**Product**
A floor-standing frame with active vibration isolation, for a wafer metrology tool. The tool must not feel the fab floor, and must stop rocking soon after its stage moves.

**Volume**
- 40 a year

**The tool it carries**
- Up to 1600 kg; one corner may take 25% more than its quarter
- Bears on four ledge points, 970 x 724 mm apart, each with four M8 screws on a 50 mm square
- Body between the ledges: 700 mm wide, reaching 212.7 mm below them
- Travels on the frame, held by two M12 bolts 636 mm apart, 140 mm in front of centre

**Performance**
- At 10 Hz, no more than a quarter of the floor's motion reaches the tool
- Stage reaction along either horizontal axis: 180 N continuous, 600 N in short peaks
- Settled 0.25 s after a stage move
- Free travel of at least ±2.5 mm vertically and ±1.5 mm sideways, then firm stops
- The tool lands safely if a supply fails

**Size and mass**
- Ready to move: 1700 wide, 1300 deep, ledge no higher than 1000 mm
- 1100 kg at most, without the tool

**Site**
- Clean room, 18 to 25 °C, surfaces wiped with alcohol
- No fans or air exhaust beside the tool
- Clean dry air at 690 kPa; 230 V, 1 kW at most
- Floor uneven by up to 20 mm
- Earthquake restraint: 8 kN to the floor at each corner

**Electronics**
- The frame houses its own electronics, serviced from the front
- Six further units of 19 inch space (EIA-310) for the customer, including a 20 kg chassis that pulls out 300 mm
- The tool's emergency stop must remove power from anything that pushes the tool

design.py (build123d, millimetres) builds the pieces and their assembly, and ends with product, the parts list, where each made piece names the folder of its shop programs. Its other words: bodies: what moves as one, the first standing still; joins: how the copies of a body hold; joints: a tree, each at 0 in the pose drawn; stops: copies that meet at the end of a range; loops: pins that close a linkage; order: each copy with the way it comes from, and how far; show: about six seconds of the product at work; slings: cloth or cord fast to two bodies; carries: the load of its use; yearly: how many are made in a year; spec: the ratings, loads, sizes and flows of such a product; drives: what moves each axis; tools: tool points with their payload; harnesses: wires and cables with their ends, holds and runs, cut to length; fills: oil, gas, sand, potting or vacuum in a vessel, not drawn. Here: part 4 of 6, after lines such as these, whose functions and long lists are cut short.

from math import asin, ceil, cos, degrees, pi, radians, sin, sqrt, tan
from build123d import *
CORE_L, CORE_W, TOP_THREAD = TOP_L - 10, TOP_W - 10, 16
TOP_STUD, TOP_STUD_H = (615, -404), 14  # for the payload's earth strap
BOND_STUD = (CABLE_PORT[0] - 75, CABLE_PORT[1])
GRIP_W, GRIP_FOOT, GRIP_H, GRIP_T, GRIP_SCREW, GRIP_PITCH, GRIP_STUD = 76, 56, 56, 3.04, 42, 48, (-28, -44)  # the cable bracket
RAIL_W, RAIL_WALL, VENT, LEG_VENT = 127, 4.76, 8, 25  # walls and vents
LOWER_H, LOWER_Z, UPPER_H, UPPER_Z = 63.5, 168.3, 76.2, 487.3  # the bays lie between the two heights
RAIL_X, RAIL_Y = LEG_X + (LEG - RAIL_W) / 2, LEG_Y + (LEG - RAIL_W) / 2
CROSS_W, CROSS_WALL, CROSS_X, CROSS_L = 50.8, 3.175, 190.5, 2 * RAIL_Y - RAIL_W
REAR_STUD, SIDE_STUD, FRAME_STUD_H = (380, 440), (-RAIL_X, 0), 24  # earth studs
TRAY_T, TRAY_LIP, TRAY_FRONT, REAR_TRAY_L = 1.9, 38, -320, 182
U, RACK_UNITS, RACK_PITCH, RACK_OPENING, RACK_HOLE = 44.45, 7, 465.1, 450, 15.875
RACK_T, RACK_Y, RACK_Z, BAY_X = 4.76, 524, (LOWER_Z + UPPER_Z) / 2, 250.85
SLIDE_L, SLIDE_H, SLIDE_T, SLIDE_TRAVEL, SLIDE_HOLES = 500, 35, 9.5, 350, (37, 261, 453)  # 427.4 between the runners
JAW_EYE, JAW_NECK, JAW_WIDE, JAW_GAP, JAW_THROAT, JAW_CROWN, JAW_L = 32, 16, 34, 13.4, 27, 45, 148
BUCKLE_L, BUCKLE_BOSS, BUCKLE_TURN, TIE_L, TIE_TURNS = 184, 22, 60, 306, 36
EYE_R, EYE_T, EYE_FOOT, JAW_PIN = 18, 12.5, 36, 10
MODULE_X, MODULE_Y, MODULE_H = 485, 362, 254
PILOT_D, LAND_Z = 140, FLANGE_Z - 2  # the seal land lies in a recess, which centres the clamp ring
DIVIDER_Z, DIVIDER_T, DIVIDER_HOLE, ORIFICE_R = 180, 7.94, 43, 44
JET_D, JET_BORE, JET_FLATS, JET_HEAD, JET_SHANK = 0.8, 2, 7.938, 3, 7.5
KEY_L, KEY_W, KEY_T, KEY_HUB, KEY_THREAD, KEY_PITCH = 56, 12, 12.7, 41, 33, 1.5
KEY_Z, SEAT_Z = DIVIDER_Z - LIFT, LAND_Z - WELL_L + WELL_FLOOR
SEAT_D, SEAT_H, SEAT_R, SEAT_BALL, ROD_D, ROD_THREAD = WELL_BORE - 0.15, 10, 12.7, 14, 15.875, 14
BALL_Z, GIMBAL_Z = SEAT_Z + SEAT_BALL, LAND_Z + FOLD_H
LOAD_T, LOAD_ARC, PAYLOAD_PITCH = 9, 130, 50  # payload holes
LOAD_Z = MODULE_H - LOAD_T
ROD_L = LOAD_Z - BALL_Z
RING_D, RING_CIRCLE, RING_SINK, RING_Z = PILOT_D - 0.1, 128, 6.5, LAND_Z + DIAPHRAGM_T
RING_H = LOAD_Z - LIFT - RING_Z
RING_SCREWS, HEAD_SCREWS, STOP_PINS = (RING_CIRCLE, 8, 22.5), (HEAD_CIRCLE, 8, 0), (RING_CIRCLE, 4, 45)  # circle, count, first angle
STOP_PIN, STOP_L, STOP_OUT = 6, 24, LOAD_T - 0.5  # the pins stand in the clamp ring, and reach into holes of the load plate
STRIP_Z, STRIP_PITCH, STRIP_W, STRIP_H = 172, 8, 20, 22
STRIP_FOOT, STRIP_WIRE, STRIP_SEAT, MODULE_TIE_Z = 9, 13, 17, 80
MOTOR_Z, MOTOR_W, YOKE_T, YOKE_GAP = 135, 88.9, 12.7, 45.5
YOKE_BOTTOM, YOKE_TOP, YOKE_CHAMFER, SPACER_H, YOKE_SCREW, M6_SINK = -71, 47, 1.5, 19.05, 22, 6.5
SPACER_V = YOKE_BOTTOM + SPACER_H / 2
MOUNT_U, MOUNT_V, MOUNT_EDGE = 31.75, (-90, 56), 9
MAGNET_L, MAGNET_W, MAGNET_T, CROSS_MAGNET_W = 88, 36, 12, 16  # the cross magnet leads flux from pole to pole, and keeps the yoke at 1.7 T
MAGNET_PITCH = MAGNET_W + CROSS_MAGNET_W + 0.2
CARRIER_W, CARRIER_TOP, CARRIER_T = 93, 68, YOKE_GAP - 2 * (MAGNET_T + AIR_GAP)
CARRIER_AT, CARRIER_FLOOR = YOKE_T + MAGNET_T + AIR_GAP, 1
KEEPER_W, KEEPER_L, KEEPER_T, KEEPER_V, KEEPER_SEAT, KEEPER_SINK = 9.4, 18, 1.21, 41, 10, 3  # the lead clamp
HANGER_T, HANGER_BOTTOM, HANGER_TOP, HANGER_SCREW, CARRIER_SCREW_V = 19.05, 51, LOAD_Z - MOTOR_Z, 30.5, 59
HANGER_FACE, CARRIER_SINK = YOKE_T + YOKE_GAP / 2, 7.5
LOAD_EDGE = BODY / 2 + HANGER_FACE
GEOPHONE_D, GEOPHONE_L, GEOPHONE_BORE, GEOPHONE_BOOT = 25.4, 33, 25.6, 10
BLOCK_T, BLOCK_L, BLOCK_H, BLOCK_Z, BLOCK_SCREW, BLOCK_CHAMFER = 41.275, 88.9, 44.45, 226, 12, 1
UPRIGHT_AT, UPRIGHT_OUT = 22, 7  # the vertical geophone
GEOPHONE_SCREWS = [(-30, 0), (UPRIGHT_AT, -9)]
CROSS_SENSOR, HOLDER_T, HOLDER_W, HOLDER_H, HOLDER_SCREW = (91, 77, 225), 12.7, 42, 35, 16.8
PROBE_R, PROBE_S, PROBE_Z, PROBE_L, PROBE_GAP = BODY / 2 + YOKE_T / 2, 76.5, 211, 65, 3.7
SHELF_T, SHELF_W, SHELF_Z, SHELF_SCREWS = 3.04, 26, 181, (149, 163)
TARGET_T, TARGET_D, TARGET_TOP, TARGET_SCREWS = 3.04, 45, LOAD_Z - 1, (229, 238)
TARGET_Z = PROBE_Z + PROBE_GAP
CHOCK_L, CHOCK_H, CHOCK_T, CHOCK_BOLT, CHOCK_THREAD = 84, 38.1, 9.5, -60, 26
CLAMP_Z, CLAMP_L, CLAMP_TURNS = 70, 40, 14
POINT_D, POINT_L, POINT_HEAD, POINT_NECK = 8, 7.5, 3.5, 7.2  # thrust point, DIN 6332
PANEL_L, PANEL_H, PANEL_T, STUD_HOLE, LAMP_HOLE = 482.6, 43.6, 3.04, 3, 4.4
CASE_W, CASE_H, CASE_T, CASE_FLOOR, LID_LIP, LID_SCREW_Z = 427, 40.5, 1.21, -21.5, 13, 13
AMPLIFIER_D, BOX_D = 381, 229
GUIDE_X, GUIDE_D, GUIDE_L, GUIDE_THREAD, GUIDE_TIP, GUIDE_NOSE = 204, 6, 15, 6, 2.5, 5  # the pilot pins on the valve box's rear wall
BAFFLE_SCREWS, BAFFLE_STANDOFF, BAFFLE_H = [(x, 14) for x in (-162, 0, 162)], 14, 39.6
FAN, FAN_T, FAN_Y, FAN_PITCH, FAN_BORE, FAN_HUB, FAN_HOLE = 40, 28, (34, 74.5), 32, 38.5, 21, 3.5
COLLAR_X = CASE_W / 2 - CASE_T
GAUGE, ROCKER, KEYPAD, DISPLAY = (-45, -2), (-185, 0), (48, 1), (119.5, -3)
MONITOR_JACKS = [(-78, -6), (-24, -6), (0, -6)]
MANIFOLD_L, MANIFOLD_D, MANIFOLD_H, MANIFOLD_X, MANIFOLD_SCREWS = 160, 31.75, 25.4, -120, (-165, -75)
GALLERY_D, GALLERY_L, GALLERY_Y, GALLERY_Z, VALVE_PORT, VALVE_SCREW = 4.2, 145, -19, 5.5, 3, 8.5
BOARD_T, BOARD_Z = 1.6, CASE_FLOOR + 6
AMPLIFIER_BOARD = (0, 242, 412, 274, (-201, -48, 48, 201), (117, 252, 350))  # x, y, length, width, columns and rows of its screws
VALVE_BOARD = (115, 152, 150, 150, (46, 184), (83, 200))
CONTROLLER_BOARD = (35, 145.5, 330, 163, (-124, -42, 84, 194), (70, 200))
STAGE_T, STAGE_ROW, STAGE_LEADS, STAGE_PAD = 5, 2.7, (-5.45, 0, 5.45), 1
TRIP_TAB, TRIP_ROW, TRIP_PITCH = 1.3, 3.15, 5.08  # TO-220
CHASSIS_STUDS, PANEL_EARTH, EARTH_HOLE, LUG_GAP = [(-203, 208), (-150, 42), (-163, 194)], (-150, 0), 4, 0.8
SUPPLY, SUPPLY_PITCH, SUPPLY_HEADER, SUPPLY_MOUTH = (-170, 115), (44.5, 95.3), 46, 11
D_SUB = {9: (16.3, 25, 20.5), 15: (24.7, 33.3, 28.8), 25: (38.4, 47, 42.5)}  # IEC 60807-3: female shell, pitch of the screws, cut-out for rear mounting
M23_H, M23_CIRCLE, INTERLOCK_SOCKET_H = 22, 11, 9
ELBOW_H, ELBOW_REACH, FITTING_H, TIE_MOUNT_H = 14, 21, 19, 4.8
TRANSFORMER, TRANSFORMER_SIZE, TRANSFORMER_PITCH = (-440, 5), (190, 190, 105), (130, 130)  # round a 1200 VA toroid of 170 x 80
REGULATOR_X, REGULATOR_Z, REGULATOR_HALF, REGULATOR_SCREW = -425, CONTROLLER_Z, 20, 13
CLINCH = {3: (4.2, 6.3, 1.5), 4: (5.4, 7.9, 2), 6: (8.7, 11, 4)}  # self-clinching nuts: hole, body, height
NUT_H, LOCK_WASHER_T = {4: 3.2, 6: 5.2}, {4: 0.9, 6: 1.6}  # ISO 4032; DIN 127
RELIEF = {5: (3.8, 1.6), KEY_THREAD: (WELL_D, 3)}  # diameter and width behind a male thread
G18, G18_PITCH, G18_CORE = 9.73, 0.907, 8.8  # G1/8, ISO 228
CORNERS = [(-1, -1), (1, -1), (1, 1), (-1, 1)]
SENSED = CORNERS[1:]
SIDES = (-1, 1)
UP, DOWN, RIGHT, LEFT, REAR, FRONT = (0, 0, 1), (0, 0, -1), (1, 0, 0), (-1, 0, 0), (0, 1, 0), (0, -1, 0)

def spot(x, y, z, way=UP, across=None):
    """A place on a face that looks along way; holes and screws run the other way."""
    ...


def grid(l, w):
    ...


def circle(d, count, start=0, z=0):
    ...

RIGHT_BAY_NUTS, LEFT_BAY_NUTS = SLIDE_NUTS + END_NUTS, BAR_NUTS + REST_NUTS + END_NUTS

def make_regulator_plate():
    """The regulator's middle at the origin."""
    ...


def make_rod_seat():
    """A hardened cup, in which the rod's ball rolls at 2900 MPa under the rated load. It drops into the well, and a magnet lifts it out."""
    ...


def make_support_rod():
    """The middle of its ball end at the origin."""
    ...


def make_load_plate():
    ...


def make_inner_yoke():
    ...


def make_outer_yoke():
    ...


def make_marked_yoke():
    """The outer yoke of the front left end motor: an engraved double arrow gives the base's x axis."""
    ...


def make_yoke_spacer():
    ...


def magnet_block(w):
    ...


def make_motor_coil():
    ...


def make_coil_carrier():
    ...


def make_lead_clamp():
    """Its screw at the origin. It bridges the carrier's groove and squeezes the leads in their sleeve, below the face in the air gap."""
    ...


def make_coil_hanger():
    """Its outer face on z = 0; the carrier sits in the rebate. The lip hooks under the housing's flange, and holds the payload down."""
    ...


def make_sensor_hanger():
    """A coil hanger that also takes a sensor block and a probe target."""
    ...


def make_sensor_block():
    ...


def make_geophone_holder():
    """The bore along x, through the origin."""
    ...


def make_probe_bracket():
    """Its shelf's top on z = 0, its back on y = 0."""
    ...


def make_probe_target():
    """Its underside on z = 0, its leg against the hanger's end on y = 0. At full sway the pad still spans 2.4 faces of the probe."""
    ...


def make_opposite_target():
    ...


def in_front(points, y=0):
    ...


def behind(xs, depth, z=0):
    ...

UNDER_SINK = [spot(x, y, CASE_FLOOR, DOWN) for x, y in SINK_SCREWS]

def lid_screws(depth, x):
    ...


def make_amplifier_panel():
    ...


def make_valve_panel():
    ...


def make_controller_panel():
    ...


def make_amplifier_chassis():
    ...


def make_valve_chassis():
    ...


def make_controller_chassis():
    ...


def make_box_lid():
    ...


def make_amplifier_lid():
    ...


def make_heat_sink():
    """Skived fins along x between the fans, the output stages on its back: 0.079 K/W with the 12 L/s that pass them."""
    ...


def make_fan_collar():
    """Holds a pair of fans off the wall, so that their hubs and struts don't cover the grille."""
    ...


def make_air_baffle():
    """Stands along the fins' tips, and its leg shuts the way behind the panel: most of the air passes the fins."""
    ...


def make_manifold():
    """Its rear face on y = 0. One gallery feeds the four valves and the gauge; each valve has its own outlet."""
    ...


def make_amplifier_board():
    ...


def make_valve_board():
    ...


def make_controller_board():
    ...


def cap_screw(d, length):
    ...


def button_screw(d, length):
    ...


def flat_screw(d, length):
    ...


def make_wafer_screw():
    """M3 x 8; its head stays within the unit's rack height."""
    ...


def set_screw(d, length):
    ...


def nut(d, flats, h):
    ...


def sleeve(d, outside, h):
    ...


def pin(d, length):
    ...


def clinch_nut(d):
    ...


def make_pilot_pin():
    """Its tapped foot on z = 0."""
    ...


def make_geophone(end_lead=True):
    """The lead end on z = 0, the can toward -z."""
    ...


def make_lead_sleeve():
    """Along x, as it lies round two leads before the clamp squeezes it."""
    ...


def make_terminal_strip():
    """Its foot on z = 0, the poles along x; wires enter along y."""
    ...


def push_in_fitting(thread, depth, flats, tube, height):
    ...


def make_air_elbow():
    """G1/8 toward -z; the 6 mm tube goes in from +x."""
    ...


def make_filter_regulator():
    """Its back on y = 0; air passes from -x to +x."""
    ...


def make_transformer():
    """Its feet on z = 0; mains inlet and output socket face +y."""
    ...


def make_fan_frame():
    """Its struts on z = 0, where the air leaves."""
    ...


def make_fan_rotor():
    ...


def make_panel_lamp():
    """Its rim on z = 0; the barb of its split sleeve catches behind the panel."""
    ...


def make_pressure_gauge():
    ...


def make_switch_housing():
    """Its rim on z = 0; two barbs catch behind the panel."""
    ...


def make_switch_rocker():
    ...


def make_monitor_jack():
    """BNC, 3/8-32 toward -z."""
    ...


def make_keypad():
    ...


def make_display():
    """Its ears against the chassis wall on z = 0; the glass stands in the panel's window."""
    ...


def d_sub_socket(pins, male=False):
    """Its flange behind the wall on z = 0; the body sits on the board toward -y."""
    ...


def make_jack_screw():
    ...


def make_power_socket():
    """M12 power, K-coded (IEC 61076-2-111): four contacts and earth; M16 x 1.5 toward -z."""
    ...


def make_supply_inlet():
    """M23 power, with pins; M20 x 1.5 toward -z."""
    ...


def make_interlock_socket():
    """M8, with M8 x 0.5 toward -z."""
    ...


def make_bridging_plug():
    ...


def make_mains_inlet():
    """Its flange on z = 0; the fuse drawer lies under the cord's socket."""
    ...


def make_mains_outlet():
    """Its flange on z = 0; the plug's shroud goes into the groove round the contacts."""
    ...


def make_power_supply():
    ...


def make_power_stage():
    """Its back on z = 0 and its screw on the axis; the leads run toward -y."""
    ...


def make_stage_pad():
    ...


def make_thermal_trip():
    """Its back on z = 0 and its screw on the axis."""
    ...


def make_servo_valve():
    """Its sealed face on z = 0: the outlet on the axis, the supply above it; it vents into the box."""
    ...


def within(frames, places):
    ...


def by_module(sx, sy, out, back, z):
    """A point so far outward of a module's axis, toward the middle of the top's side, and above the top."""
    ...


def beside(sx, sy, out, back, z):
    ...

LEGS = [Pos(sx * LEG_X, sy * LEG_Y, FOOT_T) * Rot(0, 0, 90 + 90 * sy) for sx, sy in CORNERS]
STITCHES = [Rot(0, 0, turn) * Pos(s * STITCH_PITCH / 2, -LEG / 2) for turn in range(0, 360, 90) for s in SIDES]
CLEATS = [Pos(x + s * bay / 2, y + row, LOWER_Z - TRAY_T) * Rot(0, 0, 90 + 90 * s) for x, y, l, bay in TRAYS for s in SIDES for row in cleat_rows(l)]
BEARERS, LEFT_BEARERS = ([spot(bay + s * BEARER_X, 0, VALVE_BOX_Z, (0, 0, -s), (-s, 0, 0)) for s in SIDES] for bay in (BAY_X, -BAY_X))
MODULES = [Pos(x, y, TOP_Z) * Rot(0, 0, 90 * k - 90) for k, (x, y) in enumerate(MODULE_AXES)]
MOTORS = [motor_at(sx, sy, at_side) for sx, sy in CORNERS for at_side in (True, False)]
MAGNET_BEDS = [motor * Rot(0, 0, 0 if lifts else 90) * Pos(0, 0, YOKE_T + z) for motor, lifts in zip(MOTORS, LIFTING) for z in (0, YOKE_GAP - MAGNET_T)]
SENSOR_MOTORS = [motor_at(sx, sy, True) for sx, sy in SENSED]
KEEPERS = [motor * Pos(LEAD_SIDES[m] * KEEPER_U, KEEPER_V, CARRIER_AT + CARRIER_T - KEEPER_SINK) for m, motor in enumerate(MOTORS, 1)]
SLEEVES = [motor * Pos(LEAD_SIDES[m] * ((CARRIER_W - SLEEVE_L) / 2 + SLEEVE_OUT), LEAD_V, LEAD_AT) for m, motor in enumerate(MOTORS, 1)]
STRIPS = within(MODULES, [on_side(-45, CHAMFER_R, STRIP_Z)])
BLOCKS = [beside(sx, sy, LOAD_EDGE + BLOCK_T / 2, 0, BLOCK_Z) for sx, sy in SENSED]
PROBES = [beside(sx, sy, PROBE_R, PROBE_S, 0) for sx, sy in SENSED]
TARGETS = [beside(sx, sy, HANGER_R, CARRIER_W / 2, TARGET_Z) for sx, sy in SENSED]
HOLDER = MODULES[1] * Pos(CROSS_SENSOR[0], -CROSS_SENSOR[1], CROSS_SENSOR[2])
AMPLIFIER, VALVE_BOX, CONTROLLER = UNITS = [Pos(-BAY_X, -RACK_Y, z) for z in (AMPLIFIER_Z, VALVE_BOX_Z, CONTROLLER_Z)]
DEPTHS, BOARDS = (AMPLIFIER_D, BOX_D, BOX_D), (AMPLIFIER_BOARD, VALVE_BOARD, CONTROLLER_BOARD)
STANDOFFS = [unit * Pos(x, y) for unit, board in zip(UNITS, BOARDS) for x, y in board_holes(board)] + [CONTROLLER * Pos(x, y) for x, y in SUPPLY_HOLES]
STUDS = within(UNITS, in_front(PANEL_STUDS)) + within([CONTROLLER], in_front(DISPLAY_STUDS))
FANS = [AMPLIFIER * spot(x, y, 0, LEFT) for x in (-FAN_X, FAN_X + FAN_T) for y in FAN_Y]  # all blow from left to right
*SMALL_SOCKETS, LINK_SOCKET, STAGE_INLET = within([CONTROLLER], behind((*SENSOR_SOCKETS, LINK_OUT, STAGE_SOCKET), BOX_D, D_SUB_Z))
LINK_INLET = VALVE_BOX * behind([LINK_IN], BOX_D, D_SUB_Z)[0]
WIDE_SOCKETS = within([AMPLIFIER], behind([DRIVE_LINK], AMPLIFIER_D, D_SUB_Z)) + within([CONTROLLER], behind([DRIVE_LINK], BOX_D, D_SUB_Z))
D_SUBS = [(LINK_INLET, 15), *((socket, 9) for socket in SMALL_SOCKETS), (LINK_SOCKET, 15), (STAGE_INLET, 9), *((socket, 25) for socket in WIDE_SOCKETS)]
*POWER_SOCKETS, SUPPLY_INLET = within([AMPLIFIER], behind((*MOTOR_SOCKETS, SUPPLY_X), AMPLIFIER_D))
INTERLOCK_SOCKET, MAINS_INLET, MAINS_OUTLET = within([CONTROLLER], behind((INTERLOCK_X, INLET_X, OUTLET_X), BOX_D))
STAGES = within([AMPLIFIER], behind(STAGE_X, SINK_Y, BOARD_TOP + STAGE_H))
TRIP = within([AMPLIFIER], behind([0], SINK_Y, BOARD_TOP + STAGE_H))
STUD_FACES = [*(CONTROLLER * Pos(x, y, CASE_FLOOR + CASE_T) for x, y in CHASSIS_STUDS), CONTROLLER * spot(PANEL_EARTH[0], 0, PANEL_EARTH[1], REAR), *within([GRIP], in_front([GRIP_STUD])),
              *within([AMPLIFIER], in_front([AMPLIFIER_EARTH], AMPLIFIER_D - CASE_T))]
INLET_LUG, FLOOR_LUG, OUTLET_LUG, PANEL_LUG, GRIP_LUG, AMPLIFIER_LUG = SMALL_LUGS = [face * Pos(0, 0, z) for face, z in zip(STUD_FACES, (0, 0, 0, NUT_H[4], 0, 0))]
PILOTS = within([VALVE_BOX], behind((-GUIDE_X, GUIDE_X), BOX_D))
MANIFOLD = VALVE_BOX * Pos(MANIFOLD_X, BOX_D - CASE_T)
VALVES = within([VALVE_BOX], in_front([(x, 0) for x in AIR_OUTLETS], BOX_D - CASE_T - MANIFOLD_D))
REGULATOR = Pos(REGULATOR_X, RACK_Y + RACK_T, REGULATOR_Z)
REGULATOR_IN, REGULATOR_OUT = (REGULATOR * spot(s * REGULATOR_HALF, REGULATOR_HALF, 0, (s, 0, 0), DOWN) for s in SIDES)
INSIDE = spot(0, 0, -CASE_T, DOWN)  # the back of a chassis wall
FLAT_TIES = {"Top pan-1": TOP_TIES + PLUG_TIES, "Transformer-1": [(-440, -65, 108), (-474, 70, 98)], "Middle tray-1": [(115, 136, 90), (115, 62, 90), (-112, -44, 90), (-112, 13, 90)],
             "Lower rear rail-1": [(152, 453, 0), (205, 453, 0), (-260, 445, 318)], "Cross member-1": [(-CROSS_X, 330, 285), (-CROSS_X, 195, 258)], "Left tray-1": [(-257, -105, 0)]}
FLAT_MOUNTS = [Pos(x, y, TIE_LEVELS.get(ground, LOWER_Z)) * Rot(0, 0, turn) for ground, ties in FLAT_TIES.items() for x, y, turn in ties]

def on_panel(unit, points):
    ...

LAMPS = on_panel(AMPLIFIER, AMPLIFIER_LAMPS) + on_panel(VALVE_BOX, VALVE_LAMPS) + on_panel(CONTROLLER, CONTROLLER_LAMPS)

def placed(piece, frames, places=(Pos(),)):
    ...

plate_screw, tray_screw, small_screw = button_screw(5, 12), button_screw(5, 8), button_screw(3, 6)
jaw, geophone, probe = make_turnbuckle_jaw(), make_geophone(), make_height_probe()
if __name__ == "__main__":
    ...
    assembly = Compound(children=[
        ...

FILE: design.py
        *placed(make_rod_seat(), MODULES, [Pos(0, 0, SEAT_Z)]),  # Rod seat
        *placed(make_support_rod(), MODULES, [Pos(0, 0, BALL_Z)]),  # Support rod
        *placed(make_load_plate(), MODULES, [Pos(0, 0, LOAD_Z)]),  # Load plate
        *placed(flat_screw(8, 20), MODULES, [Pos(0, 0, MODULE_H)]),  # Rod screw
        *placed(pin(STOP_PIN, STOP_L), MODULES, circle(*STOP_PINS, RING_Z + RING_H + STOP_OUT - STOP_L)),  # Stop pin
        *placed(make_inner_yoke(), MOTORS),  # Inner yoke
        *placed(make_yoke_spacer(), MOTORS, [Pos(0, SPACER_V, YOKE_T)]),  # Yoke spacer
        *placed(make_outer_yoke(), MOTORS[:1] + MOTORS[2:], [Pos(0, 0, YOKE_T + YOKE_GAP)]),  # Outer yoke
        MOTORS[1] * Pos(0, 0, YOKE_T + YOKE_GAP) * make_marked_yoke(),  # Marked yoke-1
        *placed(magnet_block(MAGNET_W), MAGNET_BEDS, [Pos(0, s * MAGNET_PITCH / 2) for s in SIDES]),  # Magnet
        *placed(magnet_block(CROSS_MAGNET_W), MAGNET_BEDS),  # Cross magnet
        *placed(pin(6, 60), MOTORS, [Pos(0, SPACER_V, 5)]),  # Yoke dowel
        *placed(cap_screw(6, 60), MOTORS, [Pos(s * YOKE_SCREW, SPACER_V, 2 * YOKE_T + YOKE_GAP - M6_SINK) for s in SIDES]),  # Yoke screw
        *placed(cap_screw(6, 16), MOTORS, [Pos(s * MOUNT_U, v, YOKE_T - M6_SINK) for s in SIDES for v in MOUNT_V]),  # Motor screw
        *placed(make_coil_carrier(), MOTORS, [Pos(0, 0, CARRIER_AT)]),  # Coil carrier
        *placed(make_motor_coil(), MOTORS, [Pos(0, 0, CARRIER_AT + CARRIER_FLOOR)]),  # Motor coil
        *placed(make_lead_sleeve(), SLEEVES),  # Lead sleeve
        *placed(make_lead_clamp(), KEEPERS),  # Lead clamp
        *placed(small_screw, KEEPERS, [Pos(0, 0, KEEPER_T)]),  # Keeper screw
        *placed(make_coil_hanger(), MOTORS[1::2] + MOTORS[:1], [Pos(0, 0, HANGER_FACE)]),  # Coil hanger
        *placed(make_sensor_hanger(), SENSOR_MOTORS, [Pos(0, 0, HANGER_FACE)]),  # Sensor hanger
        *placed(cap_screw(6, 16), MOTORS, [Pos(s * HANGER_SCREW, CARRIER_SCREW_V, CARRIER_AT + CARRIER_T - CARRIER_SINK) for s in SIDES]),  # Carrier screw
        *placed(flat_screw(6, 20), MOTORS, [spot(s * HANGER_SCREW, HANGER_TOP + LOAD_T, HANGER_FACE - HANGER_T / 2, REAR) for s in SIDES]),  # Hanger screw
        *placed(make_terminal_strip(), STRIPS),  # Terminal strip
        *placed(cap_screw(3, 25), STRIPS, [Pos(s * STRIP_PITCH, 0, STRIP_SEAT) for s in SIDES]),  # Terminal screw
        *placed(make_sensor_block(), BLOCKS),  # Sensor block
        *placed(button_screw(5, 50), SENSOR_MOTORS, [Pos(0, BLOCK_Z - MOTOR_Z + s * BLOCK_SCREW, HANGER_FACE + BLOCK_T) for s in SIDES]),  # Block screw
        *placed(geophone, BLOCKS, [spot(0, -BLOCK_L / 2 - 3, 0, FRONT)]),  # Horizontal geophone
        *placed(make_geophone(end_lead=False), BLOCKS, [spot(0, UPRIGHT_AT, -BLOCK_H / 2 - UPRIGHT_OUT, DOWN)]),  # Vertical geophone
        *placed(set_screw(5, 8), [spot(*by_module(sx, sy, LOAD_EDGE + (BLOCK_T + GEOPHONE_D) / 2 + 8, y, BLOCK_Z + z), (sx, 0, 0)) for sx, sy in SENSED for y, z in GEOPHONE_SCREWS]),  # Geophone screw
        HOLDER * make_geophone_holder(),  # Geophone holder-1
        HOLDER * spot(2, 0, 0, RIGHT) * geophone,  # Cross geophone-1
        *placed(cap_screw(4, 40), [HOLDER], [spot(0, s * HOLDER_SCREW, LOAD_Z - CROSS_SENSOR[2] - HOLDER_H, DOWN) for s in SIDES]),  # Holder screw
        *placed(make_probe_bracket(), [beside(sx, sy, PROBE_R, MOTOR_W / 2, SHELF_Z) for sx, sy in SENSED]),  # Probe bracket
        *placed(button_screw(4, 10), PROBES, [spot(0, MOTOR_W / 2 + SHELF_T - PROBE_S, z, REAR) for z in SHELF_SCREWS]),  # Bracket screw
        *placed(probe, PROBES[:2], [Pos(0, 0, PROBE_Z)]),  # Right height probe
        *placed(probe, PROBES[2:], [Pos(0, 0, PROBE_Z)]),  # Left height probe
        *placed(nut(18, 24, 4), PROBES, [Pos(0, 0, SHELF_Z), Pos(0, 0, SHELF_Z - SHELF_T - 4)]),  # Probe nut
        *placed(make_probe_target(), TARGETS[::2]),  # Probe target
        TARGETS[1] * make_opposite_target(),  # Opposite target-1
        *placed(button_screw(4, 10), TARGETS, [spot(0, TARGET_T, z - TARGET_Z, REAR) for z in TARGET_SCREWS]),  # Target screw
        AMPLIFIER * spot(0, 0, 0, FRONT) * make_amplifier_panel(),  # Amplifier panel-1
        VALVE_BOX * spot(0, 0, 0, FRONT) * make_valve_panel(),  # Valve panel-1
        CONTROLLER * spot(0, 0, 0, FRONT) * make_controller_panel(),  # Controller panel-1
        AMPLIFIER * make_amplifier_chassis(),  # Amplifier chassis-1
        VALVE_BOX * make_valve_chassis(),  # Valve chassis-1
        *placed(make_pilot_pin(), PILOTS),  # Pilot pin
        *placed(small_screw, PILOTS, [INSIDE]),  # Pilot screw
        CONTROLLER * make_controller_chassis(),  # Controller chassis-1
        AMPLIFIER * make_amplifier_lid(),  # Amplifier lid-1
        *placed(make_box_lid(), UNITS[1:]),  # Box lid
        *placed(button_screw(5, 10), UNITS, in_front(grid(RACK_PITCH, 2 * RACK_HOLE), -PANEL_T)),  # Rack screw
        *placed(pin(3, 10), STUDS, [spot(0, 0, PANEL_T, DOWN)]),  # Panel stud
        *placed(nut(3, 5.5, 2.4), STUDS[:-2] + within(STUDS[-2:], [Pos(0, 0, -BOARD_T)]), [INSIDE]),  # Panel nut

        *placed(clinch_nut(3), [unit * place for unit, depth in zip(UNITS, DEPTHS) for place in lid_screws(depth, CASE_W / 2)], [INSIDE]),  # Clinch nut
        *placed(small_screw, [unit * place for unit, depth in zip(UNITS, DEPTHS) for place in lid_screws(depth, CASE_W / 2 + CASE_T)]),  # Lid screw
        *placed(sleeve(3, 4.2, 6), STANDOFFS, [Pos(0, 0, CASE_FLOOR)]),  # Standoff
        *placed(small_screw, STANDOFFS, [Pos(0, 0, BOARD_Z + BOARD_T)]),  # Board screw
        AMPLIFIER * Pos(*AMPLIFIER_BOARD[:2], BOARD_Z) * make_amplifier_board(),  # Amplifier board-1
        VALVE_BOX * Pos(*VALVE_BOARD[:2], BOARD_Z) * make_valve_board(),  # Valve board-1
        CONTROLLER * Pos(*CONTROLLER_BOARD[:2], BOARD_Z) * make_controller_board(),  # Controller board-1
        *placed(make_panel_lamp(), LAMPS),  # Panel lamp
        *placed(d_sub_socket(9), SMALL_SOCKETS, [Pos(0, 0, -CASE_T)]),  # Small socket
        LINK_SOCKET * Pos(0, 0, -CASE_T) * d_sub_socket(15),  # Link socket-1
        LINK_INLET * Pos(0, 0, -CASE_T) * d_sub_socket(15, male=True),  # Link inlet-1
        STAGE_INLET * Pos(0, 0, -CASE_T) * d_sub_socket(9, male=True),  # Stage inlet-1
        *placed(d_sub_socket(25), WIDE_SOCKETS, [Pos(0, 0, -CASE_T)]),  # Wide socket
        *placed(make_jack_screw(), [socket * Pos(s * D_SUB[pins][1] / 2, 0) for socket, pins in D_SUBS for s in SIDES]),  # Jack screw
        AMPLIFIER * make_heat_sink(),  # Heat sink-1
        *placed(make_wafer_screw(), [AMPLIFIER], UNDER_SINK),  # Sink screw
        AMPLIFIER * make_air_baffle(),  # Air baffle-1
        *placed(sleeve(3, CLINCH[3][0], BAFFLE_STANDOFF), [AMPLIFIER], [spot(x, CASE_T, z, REAR) for x, z in BAFFLE_SCREWS]),  # Baffle standoff
        *placed(button_screw(3, 10), on_panel(AMPLIFIER, BAFFLE_SCREWS)),  # Baffle screw
        *placed(make_stage_pad(), STAGES),  # Stage pad
        *placed(make_power_stage(), STAGES, [Pos(0, 0, STAGE_PAD)]),  # Power stage
        *placed(make_thermal_trip(), TRIP),  # Thermal trip
        *placed(cap_screw(3, 12), STAGES, [Pos(0, 0, STAGE_PAD + STAGE_T)]),  # Stage screw
        *placed(cap_screw(3, 6), TRIP, [Pos(0, 0, TRIP_TAB)]),  # Trip screw
        *placed(make_fan_collar(), [AMPLIFIER], [spot(s * COLLAR_X, 0, 0, (-s, 0, 0)) for s in SIDES]),  # Fan collar
        *placed(make_fan_frame(), FANS),  # Fan frame
        *placed(make_fan_rotor(), FANS),  # Fan rotor
        *placed(button_screw(3, 16), [AMPLIFIER], [spot(s * CASE_W / 2, y + u, v, (s, 0, 0)) for s in SIDES for y in FAN_Y for u, v in grid(FAN_PITCH, FAN_PITCH)]),  # Fan screw
        *placed(make_power_socket(), POWER_SOCKETS),  # Power socket
        *placed(nut(16, 19, 3), POWER_SOCKETS, [INSIDE]),  # Socket nut
        SUPPLY_INLET * make_supply_inlet(),  # Supply inlet-1
        SUPPLY_INLET * INSIDE * nut(20, 24, 3),  # Inlet nut-1
        INTERLOCK_SOCKET * make_interlock_socket(),  # Interlock socket-1
        INTERLOCK_SOCKET * INSIDE * nut(8, 11, 2.5),  # Interlock nut-1
        INTERLOCK_SOCKET * Pos(0, 0, INTERLOCK_SOCKET_H) * make_bridging_plug(),  # Bridging plug-1
        MANIFOLD * make_manifold(),  # Manifold-1
        *placed(button_screw(4, 10), [VALVE_BOX], behind(MANIFOLD_SCREWS, BOX_D)),  # Manifold screw
        *placed(make_servo_valve(), VALVES),  # Servo valve
        *placed(cap_screw(3, 16), VALVES, [Pos(s * VALVE_SCREW, s * VALVE_SCREW, 11) for s in SIDES]),  # Valve screw
        MANIFOLD * spot(MANIFOLD_L / 2, GALLERY_Y, GALLERY_Z, RIGHT) * push_in_fitting(5, 4, 10, 4, FITTING_H),  # Gauge fitting-1
        *placed(make_pressure_gauge(), on_panel(VALVE_BOX, [GAUGE])),  # Pressure gauge
        *placed(nut(24, 27, 3), within([VALVE_BOX], in_front([GAUGE])), [INSIDE]),  # Gauge nut
        *placed(make_switch_housing(), on_panel(CONTROLLER, [ROCKER])),  # Switch housing
        *placed(make_switch_rocker(), on_panel(CONTROLLER, [ROCKER])),  # Switch rocker
        *placed(make_monitor_jack(), on_panel(CONTROLLER, MONITOR_JACKS)),  # Monitor jack
        *placed(nut(9.5, 12.7, 2.4), within([CONTROLLER], in_front(MONITOR_JACKS)), [INSIDE]),  # Monitor nut
        *placed(make_keypad(), on_panel(CONTROLLER, [KEYPAD])),  # Keypad
        *placed(make_display(), [CONTROLLER], in_front([DISPLAY], CASE_T)),  # Display
        MAINS_INLET * make_mains_inlet(),  # Mains inlet-1
        MAINS_OUTLET * make_mains_outlet(),  # Mains outlet-1
        CONTROLLER * Pos(*SUPPLY, BOARD_Z) * make_power_supply(),  # Power supply-1
        *placed(pin(4, 12), [face * Pos(0, 0, -t) for face, t in zip(STUD_FACES, (CASE_T, CASE_T, CASE_T, PANEL_T, GRIP_T, CASE_T))]),  # Chassis earth stud
        *placed(sleeve(4.1, 7.6, LOCK_WASHER_T[4]), SMALL_LUGS, [Pos(0, 0, LUG_GAP)]),  # Earth lock washer
        *placed(nut(4, 7, NUT_H[4]), within(SMALL_LUGS, [Pos(0, 0, LUG_GAP + LOCK_WASHER_T[4])]) + STUD_FACES[3:4]),  # Chassis earth nut
        Location((*TRANSFORMER, LOWER_Z)) * make_transformer(),  # Transformer-1
        *placed(plate_screw, [Pos(*TRANSFORMER)], [spot(x, y, LOWER_Z - TRAY_T, DOWN) for x, y in grid(*TRANSFORMER_PITCH)]),  # Transformer screw
        REGULATOR * spot(0, 0, 0, REAR) * make_regulator_plate(),  # Regulator plate-1
        *placed(plate_screw, [spot(-BAY_X - RACK_PITCH / 2, RACK_Y + RACK_T, REGULATOR_Z + s * RACK_HOLE, REAR) for s in SIDES]),  # Plate screw
        REGULATOR * make_filter_regulator(),  # Filter regulator-1
        *placed(button_screw(4, 10), [REGULATOR], in_front([(0, s * REGULATOR_SCREW) for s in SIDES], -RACK_T)),  # Regulator screw
        REGULATOR_OUT * make_air_elbow(),  # Air elbow-1
    ])


# ---------------------------------------------------------------- product
def named(piece, *numbers):
    return [f"{piece}-{n}" for n in numbers]


def lot(piece, count, k=1):
    """The k-th set of so many copies."""
    return named(piece, *range(count * (k - 1) + 1, count * k + 1))


def point(frame, x=0, y=0, z=0):
    return [round(v, 4) for v in (frame * Pos(x, y, z)).position]


def heading(frame, way=UP):
    return [round(v, 6) for v in (frame * Pos(*way)).position - frame.position]


def put(copies, way=UP, travel=60):
    return {"put": [copies] if isinstance(copies, str) else copies, "from": list(way), "travel": travel}


def singly(copies, way, travel):
    return [put(copy, way, travel) for copy in copies]


def group(name, first, *steps):
    return {"group": name, "steps": [{"put": [first] if isinstance(first, str) else first}, *steps]}


def thread(male, d, pitch, start, end):
    return {"male": male, "d": d, "pitch": pitch, "from": list(start), "to": list(end)}


def axial(male, d, pitch, z0, z1, x=0, y=0):
    return thread(male, d, pitch, (x, y, z0), (x, y, z1))


def made(material, finish, *names, **more):
    return {name: {"folder": name.lower().replace(" ", "_"), "material": material, "finish": finish, **more} for name in names}


def standard(size, finish, *names):
    return {name: {"bought": size, "finish": finish} for name in names}


def bought(name, what, material, finish, grams, *threads):
    return {name: {"bought": what, "material": material, "finish": finish, "grams": grams, **({"threads": list(threads)} if threads else {})}}


def d_sub(name, gender, pins, grams):
    threads = [axial(False, 3, 0.5, 0, -4, s * D_SUB[pins][1] / 2) for s in SIDES]
    return bought(name, f"D-sub socket {pins} pins, {gender}, right-angle board mount, tapped flange", "steel", "nickel", grams, *threads)


STEEL, SHEET, ALUMINIUM = "mild steel S235", "steel DC01", "aluminium 6061-T6"
BLACK, BRIGHT, DARK = "#262528 paint", "stainless steel", "blackened steel"
FILLER = "MIG filler wire ISO 14341-A G 3Si1, 1.2 mm"
TURNBUCKLE = "forged jaw and jaw turnbuckle M12 x 150, galvanised, 10 kN"
SLIDE, CLAMP = "chassis slide 35 x 9.5 x 500, travel 350, 25 kg a pair", "star knob 50 with M10 x 40 screw and thrust pad"
PROBE, P_CLIP = "eddy-current probe M18 x 1, 6 mm range on aluminium, 0 to 10 V, 24 V, plug M12", "long-leg cushioned loop clamp for a 30 mm bundle, 15 wide, M6 hole 24 from its axis"
FAN_UNIT, SWITCH = "brushless fan motor with impeller 40 x 28, 12 V 6 W, 11 L/s free, 535 Pa shut", "snap-in mains switch with rocker, double pole, 250 V 16 A"

pieces = {
    **made(STEEL, BLACK, "Foot plate", "Leg", "Opposite leg", "Cap plate", "Lower front rail", "Lower rear rail", "Upper long rail", "Upper side rail",
           "Cross member", "Centre post", "Tray cleat", "Regulator plate", "Base plate", "Housing", "Lower plate"),
    **made(STEEL, BLACK, "Lower side rail", threads=[axial(False, 6, 1, 0, -RAIL_WALL, SIDE_STUD[1])]),
    **made(STEEL, BLACK, "Rack rail", "Rack strip", inside="zinc steel"),
    **made(SHEET, BLACK, "Left tray", "Middle tray", "Right tray", "Rear tray", "Amplifier chassis", "Valve chassis", "Controller chassis", "Amplifier lid", "Box lid"),
    **made(SHEET, "zinc steel", "Lacing bar", "Rack cradle", "Air baffle"),
    **made(STEEL, "zinc steel", "Slide bearer", "Tie plate", "Tie lug", "Shipping angle", "Shipping gusset", "Probe bracket", "Cable bracket"),
    **made("stainless steel 304", BRIGHT, "Top pan", "Lead clamp"),
    **made(STEEL, "steel", "Upper plate", threads=[axial(False, 6, 1, 0, -TOP_THREAD, x, y) for x, y in (TOP_STUD, BOND_STUD)]),
    **made(STEEL, "steel", "Oil cup", "Leg doubler"),
    **made(STEEL, "steel", "Divider", threads=[axial(False, 5, 0.8, 0, DIVIDER_T, ORIFICE_R)]),
    **made(STEEL, "zinc steel", "Travel key", threads=[axial(False, KEY_THREAD, KEY_PITCH, -KEY_T, 0)]),
    **made(STEEL, "#46423d steel", "Load plate", threads=[axial(False, 8, 1.25, 0, LOAD_T, x, y) for x, y in grid(PAYLOAD_PITCH, PAYLOAD_PITCH)]),
    **made(STEEL, "#7b726c steel", "Inner yoke", "Outer yoke", "Marked yoke"),
    **made("aluminium 5052-H32", "#262528 aluminium", "Probe target", "Opposite target"),
    **made("bearing steel 100Cr6", "steel", "Rod seat"),
    **made("bearing steel 100Cr6", DARK, "Support rod", threads=[axial(False, 8, 1.25, ROD_L, ROD_L - ROD_THREAD)]),
    **made("brass C360", "brass", "Orifice", threads=[axial(True, 5, 0.8, -RELIEF[5][1], -JET_SHANK)]),
    **made(ALUMINIUM, "aluminium", "Piston well", threads=[axial(True, KEY_THREAD, KEY_PITCH, KEY_Z - LAND_Z - RELIEF[KEY_THREAD][1], KEY_Z - LAND_Z - KEY_T - KEY_PITCH)]),
    **made(ALUMINIUM, "aluminium", "Piston head", "Clamp ring", "Yoke spacer", "Coil carrier", "Coil hanger", "Sensor hanger", "Sensor block", "Geophone holder", "Manifold"),
    **made(ALUMINIUM, "#d8222e paint", "Shipping chock", threads=[axial(False, 12, 1.75, CHOCK_H, CHOCK_H - CHOCK_THREAD, CHOCK_BOLT)]),
    **made("aluminium 5052-H32", BLACK, "Amplifier panel", "Valve panel", "Controller panel"),
    **made("aluminium 6063-T6", "aluminium", "Heat sink"),
    **made("rubber NBR", "black rubber", "Diaphragm", "Damping layer"),
    **made("fabric", "white fabric", "Diaphragm fabric"),
    **made("acetal (POM)", "black plastic", "Cable bush"),
    **made("copper winding", "copper", "Motor coil"),
    **made("FR4", "green plastic", "Amplifier board", "Valve board", "Controller board"),
    **made(STEEL, "zinc steel", "Bearer bracket", "Pin bracket"),
    **made("aluminium 5052-H32", "aluminium", "Fan collar"),
    **standard("ISO4026 M12x45", "zinc steel", "Levelling screw"),
    **standard("ISO4035 M12", "zinc steel", "Levelling nut"),
    **standard("ISO4035 M10", "zinc steel", "Clamp nut"),
    **standard("ISO4026 M6x30", BRIGHT, "Earth stud"),
    **standard("ISO4032 M6", BRIGHT, "Earth nut"),
    **standard("ISO4026 M4x10", BRIGHT, "Key screw"),
    **standard("ISO4026 M5x8", BRIGHT, "Geophone screw"),
    **standard("ISO7380 M3x6", BRIGHT, "Lid screw", "Board screw", "Keeper screw", "Pilot screw"),
    **standard("ISO7380 M3x10", BRIGHT, "Baffle screw"),
    **standard("ISO7380 M3x16", BRIGHT, "Fan screw"),
    **standard("ISO7380 M4x6", BRIGHT, "Slide screw", "Bar screw"),
    **standard("ISO7380 M4x8", BRIGHT, "Web screw"),
    **standard("ISO7380 M4x10", BRIGHT, "Bracket screw", "Manifold screw", "Regulator screw"),
    **standard("ISO7380 M5x6", BRIGHT, "Bearer screw"),
    **standard("ISO7380 M5x8", BRIGHT, "Skirt screw", "Outer tray screw"),
    **standard("ISO7380 M5x8", DARK, "Inner tray screw"),
    **standard("ISO7380 M5x10", BRIGHT, "Rack screw"),
    **standard("ISO7380 M5x12", BRIGHT, "Transformer screw", "Plate screw"),
    **standard("ISO7380 M5x50", BRIGHT, "Block screw"),
    **standard("ISO7380 M6x10", DARK, "Cable clamp screw"),
    **standard("ISO7380 M6x12", DARK, "Rail screw"),
    **standard("ISO7380 M8x16", BRIGHT, "Strip screw", "Cable bracket screw"),
    **standard("ISO4762 M3x6", BRIGHT, "Trip screw"),
    **standard("ISO4762 M3x12", BRIGHT, "Stage screw"),
    **standard("ISO4762 M3x16", BRIGHT, "Valve screw"),
    **standard("ISO4762 M3x25", BRIGHT, "Terminal screw"),
    **standard("ISO4762 M4x14", BRIGHT, "Piston screw"),
    **standard("ISO7380 M4x10", DARK, "Target screw"),
    **standard("ISO4762 M4x20", BRIGHT, "Ring screw"),
    **standard("ISO4762 M4x40", BRIGHT, "Holder screw"),
    **standard("ISO4762 M6x16", BRIGHT, "Motor screw", "Carrier screw"),
    **standard("ISO4762 M6x60", BRIGHT, "Yoke screw"),
    **standard("ISO4762 M8x25", BRIGHT, "Module bolt"),
    **standard("ISO4762 M8x30", BRIGHT, "Shipping bolt"),
    **standard("ISO10642 M6x20", DARK, "Hanger screw"),
    **standard("ISO10642 M8x20", DARK, "Rod screw"),
    **standard("ISO10642 M10x30", DARK, "Top screw"),
    **standard("ISO4017 M10x25", "zinc steel", "Tie bolt"),
    **standard("ISO7040 M10", "zinc steel", "Jaw nut"),
    **standard("ISO4032 M3", BRIGHT, "Panel nut"),
    **standard("ISO7089 M8", BRIGHT, "Module washer"),
    **standard("ISO7089 M10", "zinc steel", "Tie washer"),
    **standard("ISO2338 6x60", BRIGHT, "Yoke dowel"),
    **standard("STUD M3x10", BLACK, "Panel stud"),
    **standard("STUD M4x12", "zinc steel", "Chassis earth stud"),
    **standard("ISO4032 M4", BRIGHT, "Chassis earth nut"),
    **standard("CLINCH M3", "zinc steel", "Clinch nut"),
    **standard("CLINCH M4", "zinc steel", "Bearer nut"),
    **standard("CLINCH M6", "zinc steel", "Cable clamp nut"),
    **standard("STANDOFF M3x6", "zinc steel", "Standoff"),
    **standard("STANDOFF M3x14", "zinc steel", "Baffle standoff"),
    **bought("Foot weld", FILLER + ", laid as a stitch fillet", STEEL, BLACK, 5),
    **bought("Lower rail weld", FILLER + ", laid as a short flare seam", STEEL, BLACK, 10),
    **bought("Upper rail weld", FILLER + ", laid as a long flare seam", STEEL, BLACK, 13),
    **bought("Stop pin", "hardened dowel pin 6 m6 x 24, steel, ISO 8734", "hardened steel, 60 HRC", "steel", 5.3),
    **bought("Pilot pin", "locating pin 6 x 15 with tapered nose, tapped M3", "stainless steel", BRIGHT, 2.4, axial(False, 3, 0.5, 0, GUIDE_THREAD)),
    **bought("Lead sleeve", "silicone sleeving 2.5 bore x 0.75 wall, 60 Shore A, cut to 16", "silicone rubber", "white rubber", 0.15),
    **bought("Upper jaw", TURNBUCKLE, "steel", "zinc steel", 240, axial(True, 12, 1.75, -JAW_CROWN - 5, -JAW_L)),
    **bought("Lower jaw", TURNBUCKLE, "steel", "zinc steel", 240, axial(True, 12, 1.75, -JAW_CROWN - 5, -JAW_L)),
    **bought("Turnbuckle body", TURNBUCKLE, "steel", "zinc steel", 480, *[axial(False, 12, 1.75, s * BUCKLE_L / 2, s * (BUCKLE_L / 2 - BUCKLE_BOSS)) for s in SIDES]),
    **bought("Buckle nut", TURNBUCKLE, "steel", "zinc steel", 15, axial(False, 12, 1.75, 0, 10.8)),
    **bought("Anchor eye", "forged anchor eye nut M12, grade 8 alloy steel, 10 kN", "steel", "#5a3f38 paint", 140),
    **bought("Jaw bolt", "hexagon bolt M10 x 55 with plain shank, class 10.9, ISO 4014", "steel", "zinc steel", 45, axial(True, JAW_PIN, 1.5, -29, -55)),
    **bought("Magnet", "block magnet NdFeB N52M 88 x 36 x 12, magnetised through the 12, north marked, epoxy coated", "magnet NdFeB", BLACK, 285),
    **bought("Cross magnet", "block magnet NdFeB N50H 88 x 16 x 12, magnetised across the 16, north marked, epoxy coated", "magnet NdFeB", BLACK, 127),
    **bought("Slide channel", SLIDE, "steel", "zinc steel", 280),
    **bought("Slide runner", SLIDE, "steel", "zinc steel", 220),
    **bought("Tie mount", "adhesive cable tie mount 28 x 28", "PA6", "black plastic", 1.6),
    **bought("Cable clamp band", P_CLIP, "steel", "zinc steel", 18),
    **bought("Cable clamp liner", P_CLIP, "rubber", "black rubber", 4.1),
    **bought("Clamp knob", CLAMP, "PA6", "#e01824 plastic", 65, axial(True, 10, 1.5, 0, POINT_L - CLAMP_L)),
    **bought("Clamp pad", CLAMP, "steel", "zinc steel", 28),
    **bought("Port plug", "screw plug DIN908 G1/8 with sealing ring", "steel", "zinc steel", 7, axial(True, G18, G18_PITCH, 0, -8)),
    **bought("Air fitting", "push-in pneumatic fitting G1/8, 6 mm tube, straight, 10 bar", "brass", "nickel", 14, axial(True, G18, G18_PITCH, 0, -6)),
    **bought("Air elbow", "push-in elbow G1/8, 6 mm tube, swivelling, 10 bar", "brass", "nickel", 13, axial(True, G18, G18_PITCH, 0, -6)),
    **bought("Gauge fitting", "push-in pneumatic fitting M5, 4 mm tube, 10 bar", "brass", "nickel", 6, axial(True, 5, 0.8, 0, -4)),
    **bought("Filter regulator", "filter-regulator G1/8 with gauge, 5 um, 0.5 to 8 bar", "aluminium", "dark grey paint", 260,
             *[thread(False, G18, G18_PITCH, (s * 20, 20, 0), (s * 11, 20, 0)) for s in SIDES], *[thread(False, 4, 0.7, (0, 0, s * REGULATOR_SCREW), (0, 9, s * REGULATOR_SCREW)) for s in SIDES]),
    **bought("Servo valve", "proportional 3-way servo valve, 12 V 2 W, 42 L/min, with face seals", "aluminium", "nickel", 70),
    **bought("Pressure gauge", "panel pressure gauge 28, 0 to 10 bar, 4 mm push-in", "ABS", "white plastic", 22, axial(True, 24, 1, 0, -14)),
    **bought("Gauge nut", "panel nut M24 x 1", "brass", "nickel", 4, axial(False, 24, 1, 0, 3)),
    **bought("Terminal strip", "raised-base screw terminals, 4-way, 2.5 mm2, 24 A", "PA6", "white plastic", 14),
    **bought("Horizontal geophone", "horizontal geophone 4.5 Hz, 380 ohm, with potted lead", "steel", "#16283f paint", 75),
    **bought("Vertical geophone", "vertical geophone 4.5 Hz, 380 ohm, with side lead", "steel", "nickel", 75),
    **bought("Cross geophone", "horizontal geophone 4.5 Hz, 380 ohm, yellow zinc can, with potted lead", "steel", "#e3bd45 paint", 75),
    **bought("Right height probe", PROBE, "PBT", "#e9e7a6 plastic", 45, axial(True, 18, 1, -7, -50)),
    **bought("Left height probe", PROBE + ", red barrel", "PBT", "#f08a9c plastic", 45, axial(True, 18, 1, -7, -50)),
    **bought("Probe nut", "panel nut M18 x 1", "brass", "nickel", 8, axial(False, 18, 1, 0, 4)),
    **bought("Panel lamp", "snap-in panel LED with leads, 2 V 10 mA", "PC", "#8f9a90 plastic", 0.3),
    **d_sub("Small socket", "female", 9, 6),
    **d_sub("Stage inlet", "male", 9, 6),
    **d_sub("Link socket", "female", 15, 8),
    **d_sub("Link inlet", "male", 15, 8),
    **d_sub("Wide socket", "female", 25, 12),
    **bought("Power stage", "power MOSFET 200 V 48 A, TO-247, 0.27 K/W, in complementary pairs IXTH48P20P and IXTH60N20L2", "epoxy", "black plastic", 6),
    **bought("Stage pad", "aluminium nitride insulator for TO-247, 19 x 25 x 1, greased on both faces", "ceramic", "#b9b6ad plastic", 1.5),
    **bought("Thermal trip", "bimetal thermostat TO-220, opens at 80 C", "PPS", "black plastic", 2),
    **bought("Earth lock washer", "spring lock washer M4, DIN 127 B, 4.1 x 7.6 x 0.9", "steel", "zinc steel", 0.2),
    **bought("Frame lock washer", "spring lock washer M6, DIN 127 B, 6.1 x 11.8 x 1.6", "steel", "zinc steel", 0.8),
    **bought("Sink screw", "wafer head screw M3 x 8, head 6 x 0.7", "steel", "zinc steel", 0.6, axial(True, 3, 0.5, 0, -8)),
    **bought("Jack screw", "D-sub jack screw M3 x 5", "brass", "nickel", 1, axial(True, 3, 0.5, 0, -5)),
    **bought("Power socket", "M12 power panel socket, K-coded, 5 pins (4 and earth on its shell), 630 V 12 A", "brass", "nickel", 22, axial(True, 16, 1.5, 0, -10)),
    **bought("Socket nut", "panel nut M16 x 1.5", "brass", "nickel", 3, axial(False, 16, 1.5, 0, 3)),
    **bought("Supply inlet", "M23 power panel socket, male, 6 pins, 630 V 28 A", "brass", "nickel", 60, axial(True, 20, 1.5, 0, -10)),
    **bought("Inlet nut", "panel nut M20 x 1.5", "brass", "nickel", 4.6, axial(False, 20, 1.5, 0, 3)),
    **bought("Interlock socket", "M8 panel socket, female, 3 pins, 60 V 4 A", "brass", "nickel", 7, axial(True, 8, 0.5, 0, -8), axial(False, 8, 1, INTERLOCK_SOCKET_H, 2)),
    **bought("Interlock nut", "panel nut M8 x 0.5", "brass", "nickel", 1.1, axial(False, 8, 0.5, 0, 2.5)),
    **bought("Bridging plug", "M8 shorting plug, 3 pins", "PA6", "black plastic", 6, axial(True, 8, 1, 0, -6)),
    **bought("Monitor jack", "BNC panel jack 3/8-32", "brass", "nickel", 10, axial(True, 9.5, 0.794, 0, -10)),
    **bought("Monitor nut", "panel nut 3/8-32", "brass", "nickel", 1.4, axial(False, 9.5, 0.794, 0, 2.4)),
    **bought("Fan frame", FAN_UNIT, "PBT", "black plastic", 34, *[axial(False, 3, 0.5, 0, FAN_T, x, y) for x, y in grid(FAN_PITCH, FAN_PITCH)]),
    **bought("Fan rotor", FAN_UNIT, "PBT", "black plastic", 12),
    **bought("Switch housing", SWITCH, "PA6", "#4a4a4e plastic", 10.9),
    **bought("Switch rocker", SWITCH, "PA6", "#55555a plastic", 3.6),
    **bought("Keypad", "adhesive membrane keypad, 5 keys", "PET", "#3a3a44 plastic", 3),
    **bought("Display", "character LCD module 20 x 2, 100 x 24, 5 V", "glass", "#77748a plastic", 30),
    **bought("Mains inlet", "IEC appliance inlet C14, 10 A, with fuse T8A, snap-in, 1.2 mm panel", "PA6", "black plastic", 17),
    **bought("Mains outlet", "IEC appliance outlet C13 (sheet F), 250 V 10 A, snap-in, 1.2 mm panel", "PA6", "black plastic", 13),
    **bought("Power supply", "open frame power supply 90 to 264 V to 24 V, 4.2 A, 100 W, fused", "FR4", "dark grey plastic", 160),
    **bought("Transformer", "enclosed toroidal transformer 230 V to 2 x 32 V, 1200 VA, fused C14 inlet, inrush limiter, fused M23 outlet", "steel", BLACK, 10500,
             *[axial(False, 5, 0.8, 0, 12, x, y) for x, y in grid(*TRANSFORMER_PITCH)]),
}

LEG_NAMES = ["Opposite leg-1", "Leg-1", "Opposite leg-2", "Leg-2"]
LONG_RAILS = ["Lower front rail-1", "Lower rear rail-1"]
CLEAT_RAILS = {"Lower side rail-1": -RAIL_X, "Cross member-1": -CROSS_X, "Cross member-2": CROSS_X, "Lower side rail-2": RAIL_X}
TIE_GROUNDS = [ground for ground, ties in FLAT_TIES.items() for _ in ties]
CORD_TIES = [k for k, ground in enumerate(TIE_GROUNDS, 1) if ground == "Transformer-1"]
bodies, joints, stops, loops, slings, drives, tools, flows = {"frame": []}, [], [], [], [], [], [], []

# The stand is MIG welded, stress relieved, machined on its caps and powder coated.
# The levelling screws raise each foot by up to 25 and are locked by their nuts; they are set once, and not listed as joints
joins = [[f"Cross member-{k}", tube, "weld"] for k in (1, 2) for tube in LONG_RAILS]
joins += [[f"Centre post-{k}", tube, "weld"] for k in (1, 2) for tube in (LONG_RAILS[k - 1], f"Upper long rail-{k}")]
joins += [[f"Tray cleat-{k}", min(CLEAT_RAILS, key=lambda tube: abs(CLEAT_RAILS[tube] - cleat.position.X)), "weld"] for k, cleat in enumerate(CLEATS, 1)]
for k, (leg, (sx, sy)) in enumerate(zip(LEG_NAMES, CORNERS), 1):
    side, end = 1 + (sx > 0), 1 + (sy > 0)
    joins += [[leg, other, "weld"] for other in (f"Leg doubler-{k}", f"Foot plate-{k}", f"Cap plate-{k}", LONG_RAILS[end - 1], f"Upper long rail-{end}",
                                                 f"Lower side rail-{side}", f"Upper side rail-{side}")]
RAIL_WELDS = [lot("Lower rail weld", 2, k) + lot("Upper rail weld", 2, k) for k in range(1, 5)]
order = [
    {"put": lot("Foot plate", 4)},
    *[group(f"leg {k}", leg, put(f"Leg doubler-{k}", UP, 320)) for k, leg in enumerate(LEG_NAMES, 1)], *[put(f"@leg {k}") for k in range(1, 5)],
    put(LONG_RAILS + lot("Lower side rail", 2), UP, 500), put(lot("Cross member", 2), UP, 500), put(lot("Tray cleat", len(CLEATS)), UP, 500), put(lot("Centre post", 2), UP, 450),
    put(lot("Upper long rail", 2) + lot("Upper side rail", 2), UP, 120), put(lot("Cap plate", 4)),
    *[put(f"Foot weld-{k}", heading(stitch, FRONT), 100) for k, stitch in enumerate(within(LEGS, STITCHES), 1)],
    *[put(seams, (sx, sy, 0)) for seams, (sx, sy) in zip(RAIL_WELDS, CORNERS)],
    *singly(lot("Levelling screw", 16) + lot("Levelling nut", 16) + lot("Earth stud", 2) + lot("Earth nut", 2), UP, 40),
    put(lot("Skirt screw", 4), FRONT), put(lot("Skirt screw", 4, 2), REAR),
    put(["Left tray-1", "Middle tray-1", "Right tray-1", *lot("Rear tray", 2)], UP, 500), put(lot("Outer tray screw", 16) + lot("Inner tray screw", 16)),
    put("Transformer-1", UP, 450), put(lot("Transformer screw", 4), DOWN), put(named("Tie mount", *CORD_TIES), UP, 350),
    put(lot("Rack rail", 2) + ["Rack strip-1"], FRONT), put(lot("Rack rail", 2, 2) + ["Rack strip-2"], REAR),
    *[put(lot("Rail screw", 3, k), (-sx, 0, 0)) for k, (sx, sy) in enumerate(CORNERS, 1)],
    put(lot("Strip screw", 3), FRONT), put(lot("Strip screw", 3, 2), REAR),
]

# The bearers' nuts are pressed in on the bench. Each end bracket is screwed to its rack rail first, and only then to its bearer.
count = 0
for k, seats in enumerate((RIGHT_BAY_NUTS, RIGHT_BAY_NUTS, LEFT_BAY_NUTS, LEFT_BAY_NUTS), 1):
    nuts = named("Bearer nut", *range(count + 1, count + len(seats) + 1))
    count += len(seats)
    joins += [[pressed, f"Slide bearer-{k}", "press"] for pressed in nuts]
    order.append(group(f"bearer {k}", f"Slide bearer-{k}", put(nuts, LEFT if k % 2 else RIGHT)))

# The right bay's slides.
for k, (name, way) in enumerate((("left slide", RIGHT), ("right slide", LEFT)), 1):
    bodies[name] = [f"Slide runner-{k}"]
    joints.append({"name": name, "type": "slide", "on": "frame", "moves": name, "at": point(BEARERS[k - 1], SLIDE_T / 2, -RACK_Y), "axis": FRONT, "range": [0, SLIDE_TRAVEL]})
    order += [put(f"@bearer {k}", way), put(f"Bearer bracket-{k}", way), put(lot("Bearer screw", 4, k)[::2], REAR, 200), put(lot("Bearer screw", 4, k)[1::2], FRONT, 200),
              put(lot("Web screw", 2, k), way), put([f"Slide channel-{k}", f"Slide runner-{k}"], way), put(lot("Slide screw", 3, k), way)]

# The left bay's bearers carry the lacing bar, the cradle, and the brackets for the valve box's pilot pins.
order += [put("@bearer 3", RIGHT), put("@bearer 4", LEFT), put("Bearer bracket-3", RIGHT), put("Bearer bracket-4", LEFT), put("Bearer screw-9", REAR, 200), put("Bearer screw-10", FRONT, 200),
          *[{"put": [f"Bearer screw-{n}"], "path": [[0, s * 150, 0], [BAY_X - RACK_PITCH / 2, 0, 0], [0, 0, 200]]} for n, s in ((11, 1), (12, -1))],
          put(lot("Web screw", 2, 3), RIGHT), put(lot("Web screw", 2, 4), LEFT),
          put("Lacing bar-1", FRONT, 400), put("Rack cradle-1", FRONT, 300), put(lot("Bar screw", 4), RIGHT), put(lot("Bar screw", 4, 2), LEFT),
          put("Pin bracket-1", RIGHT), put(lot("Web screw", 2, 5), RIGHT), put("Pin bracket-2", LEFT), put(lot("Web screw", 2, 6), LEFT)]

# The top's layers are bonded into the pan with epoxy.
# On each earth stud, here and in the controller, the lead's ring goes on before the lock washer and the last nut
joins += [["Upper plate-1", "Top pan-1", "glue"], ["Damping layer-1", "Upper plate-1", "glue"], ["Lower plate-1", "Damping layer-1", "glue"], ["Cable bush-1", "Top pan-1", "rests"]]
joins += [[f"Tie mount-{k}", ground, "glue"] for k, ground in enumerate(TIE_GROUNDS, 1)]
order += [group("top", "Top pan-1", put("Upper plate-1", DOWN), put("Damping layer-1", DOWN), put("Lower plate-1", DOWN),
                group("cable grip", "Cable bracket-1", put(["Chassis earth stud-5", "Cable clamp nut-1"], REAR), put(["Cable clamp band-1", "Cable clamp liner-1"], FRONT),
                      put(["Cable clamp screw-1", "Earth lock washer-5"], FRONT), put("Chassis earth nut-5", FRONT)),
                put("@cable grip", DOWN, 100), put(lot("Cable bracket screw", 2), DOWN, 100)),
          put("@top", UP, 120), *singly(lot("Top screw", 16), DOWN, 126), put("Cable bush-1"), put([f"Tie mount-{k}" for k in range(1, len(FLAT_MOUNTS) + 1) if k not in CORD_TIES]),
          put(lot("Earth stud", 2, 2)), put(lot("Earth nut", 2, 2)), *singly(lot("Frame lock washer", 2) + lot("Earth nut", 2, 3), UP, 40)]
joins += [[pressed, "Cable bracket-1", "press"] for pressed in ("Chassis earth stud-5", "Cable clamp nut-1")]
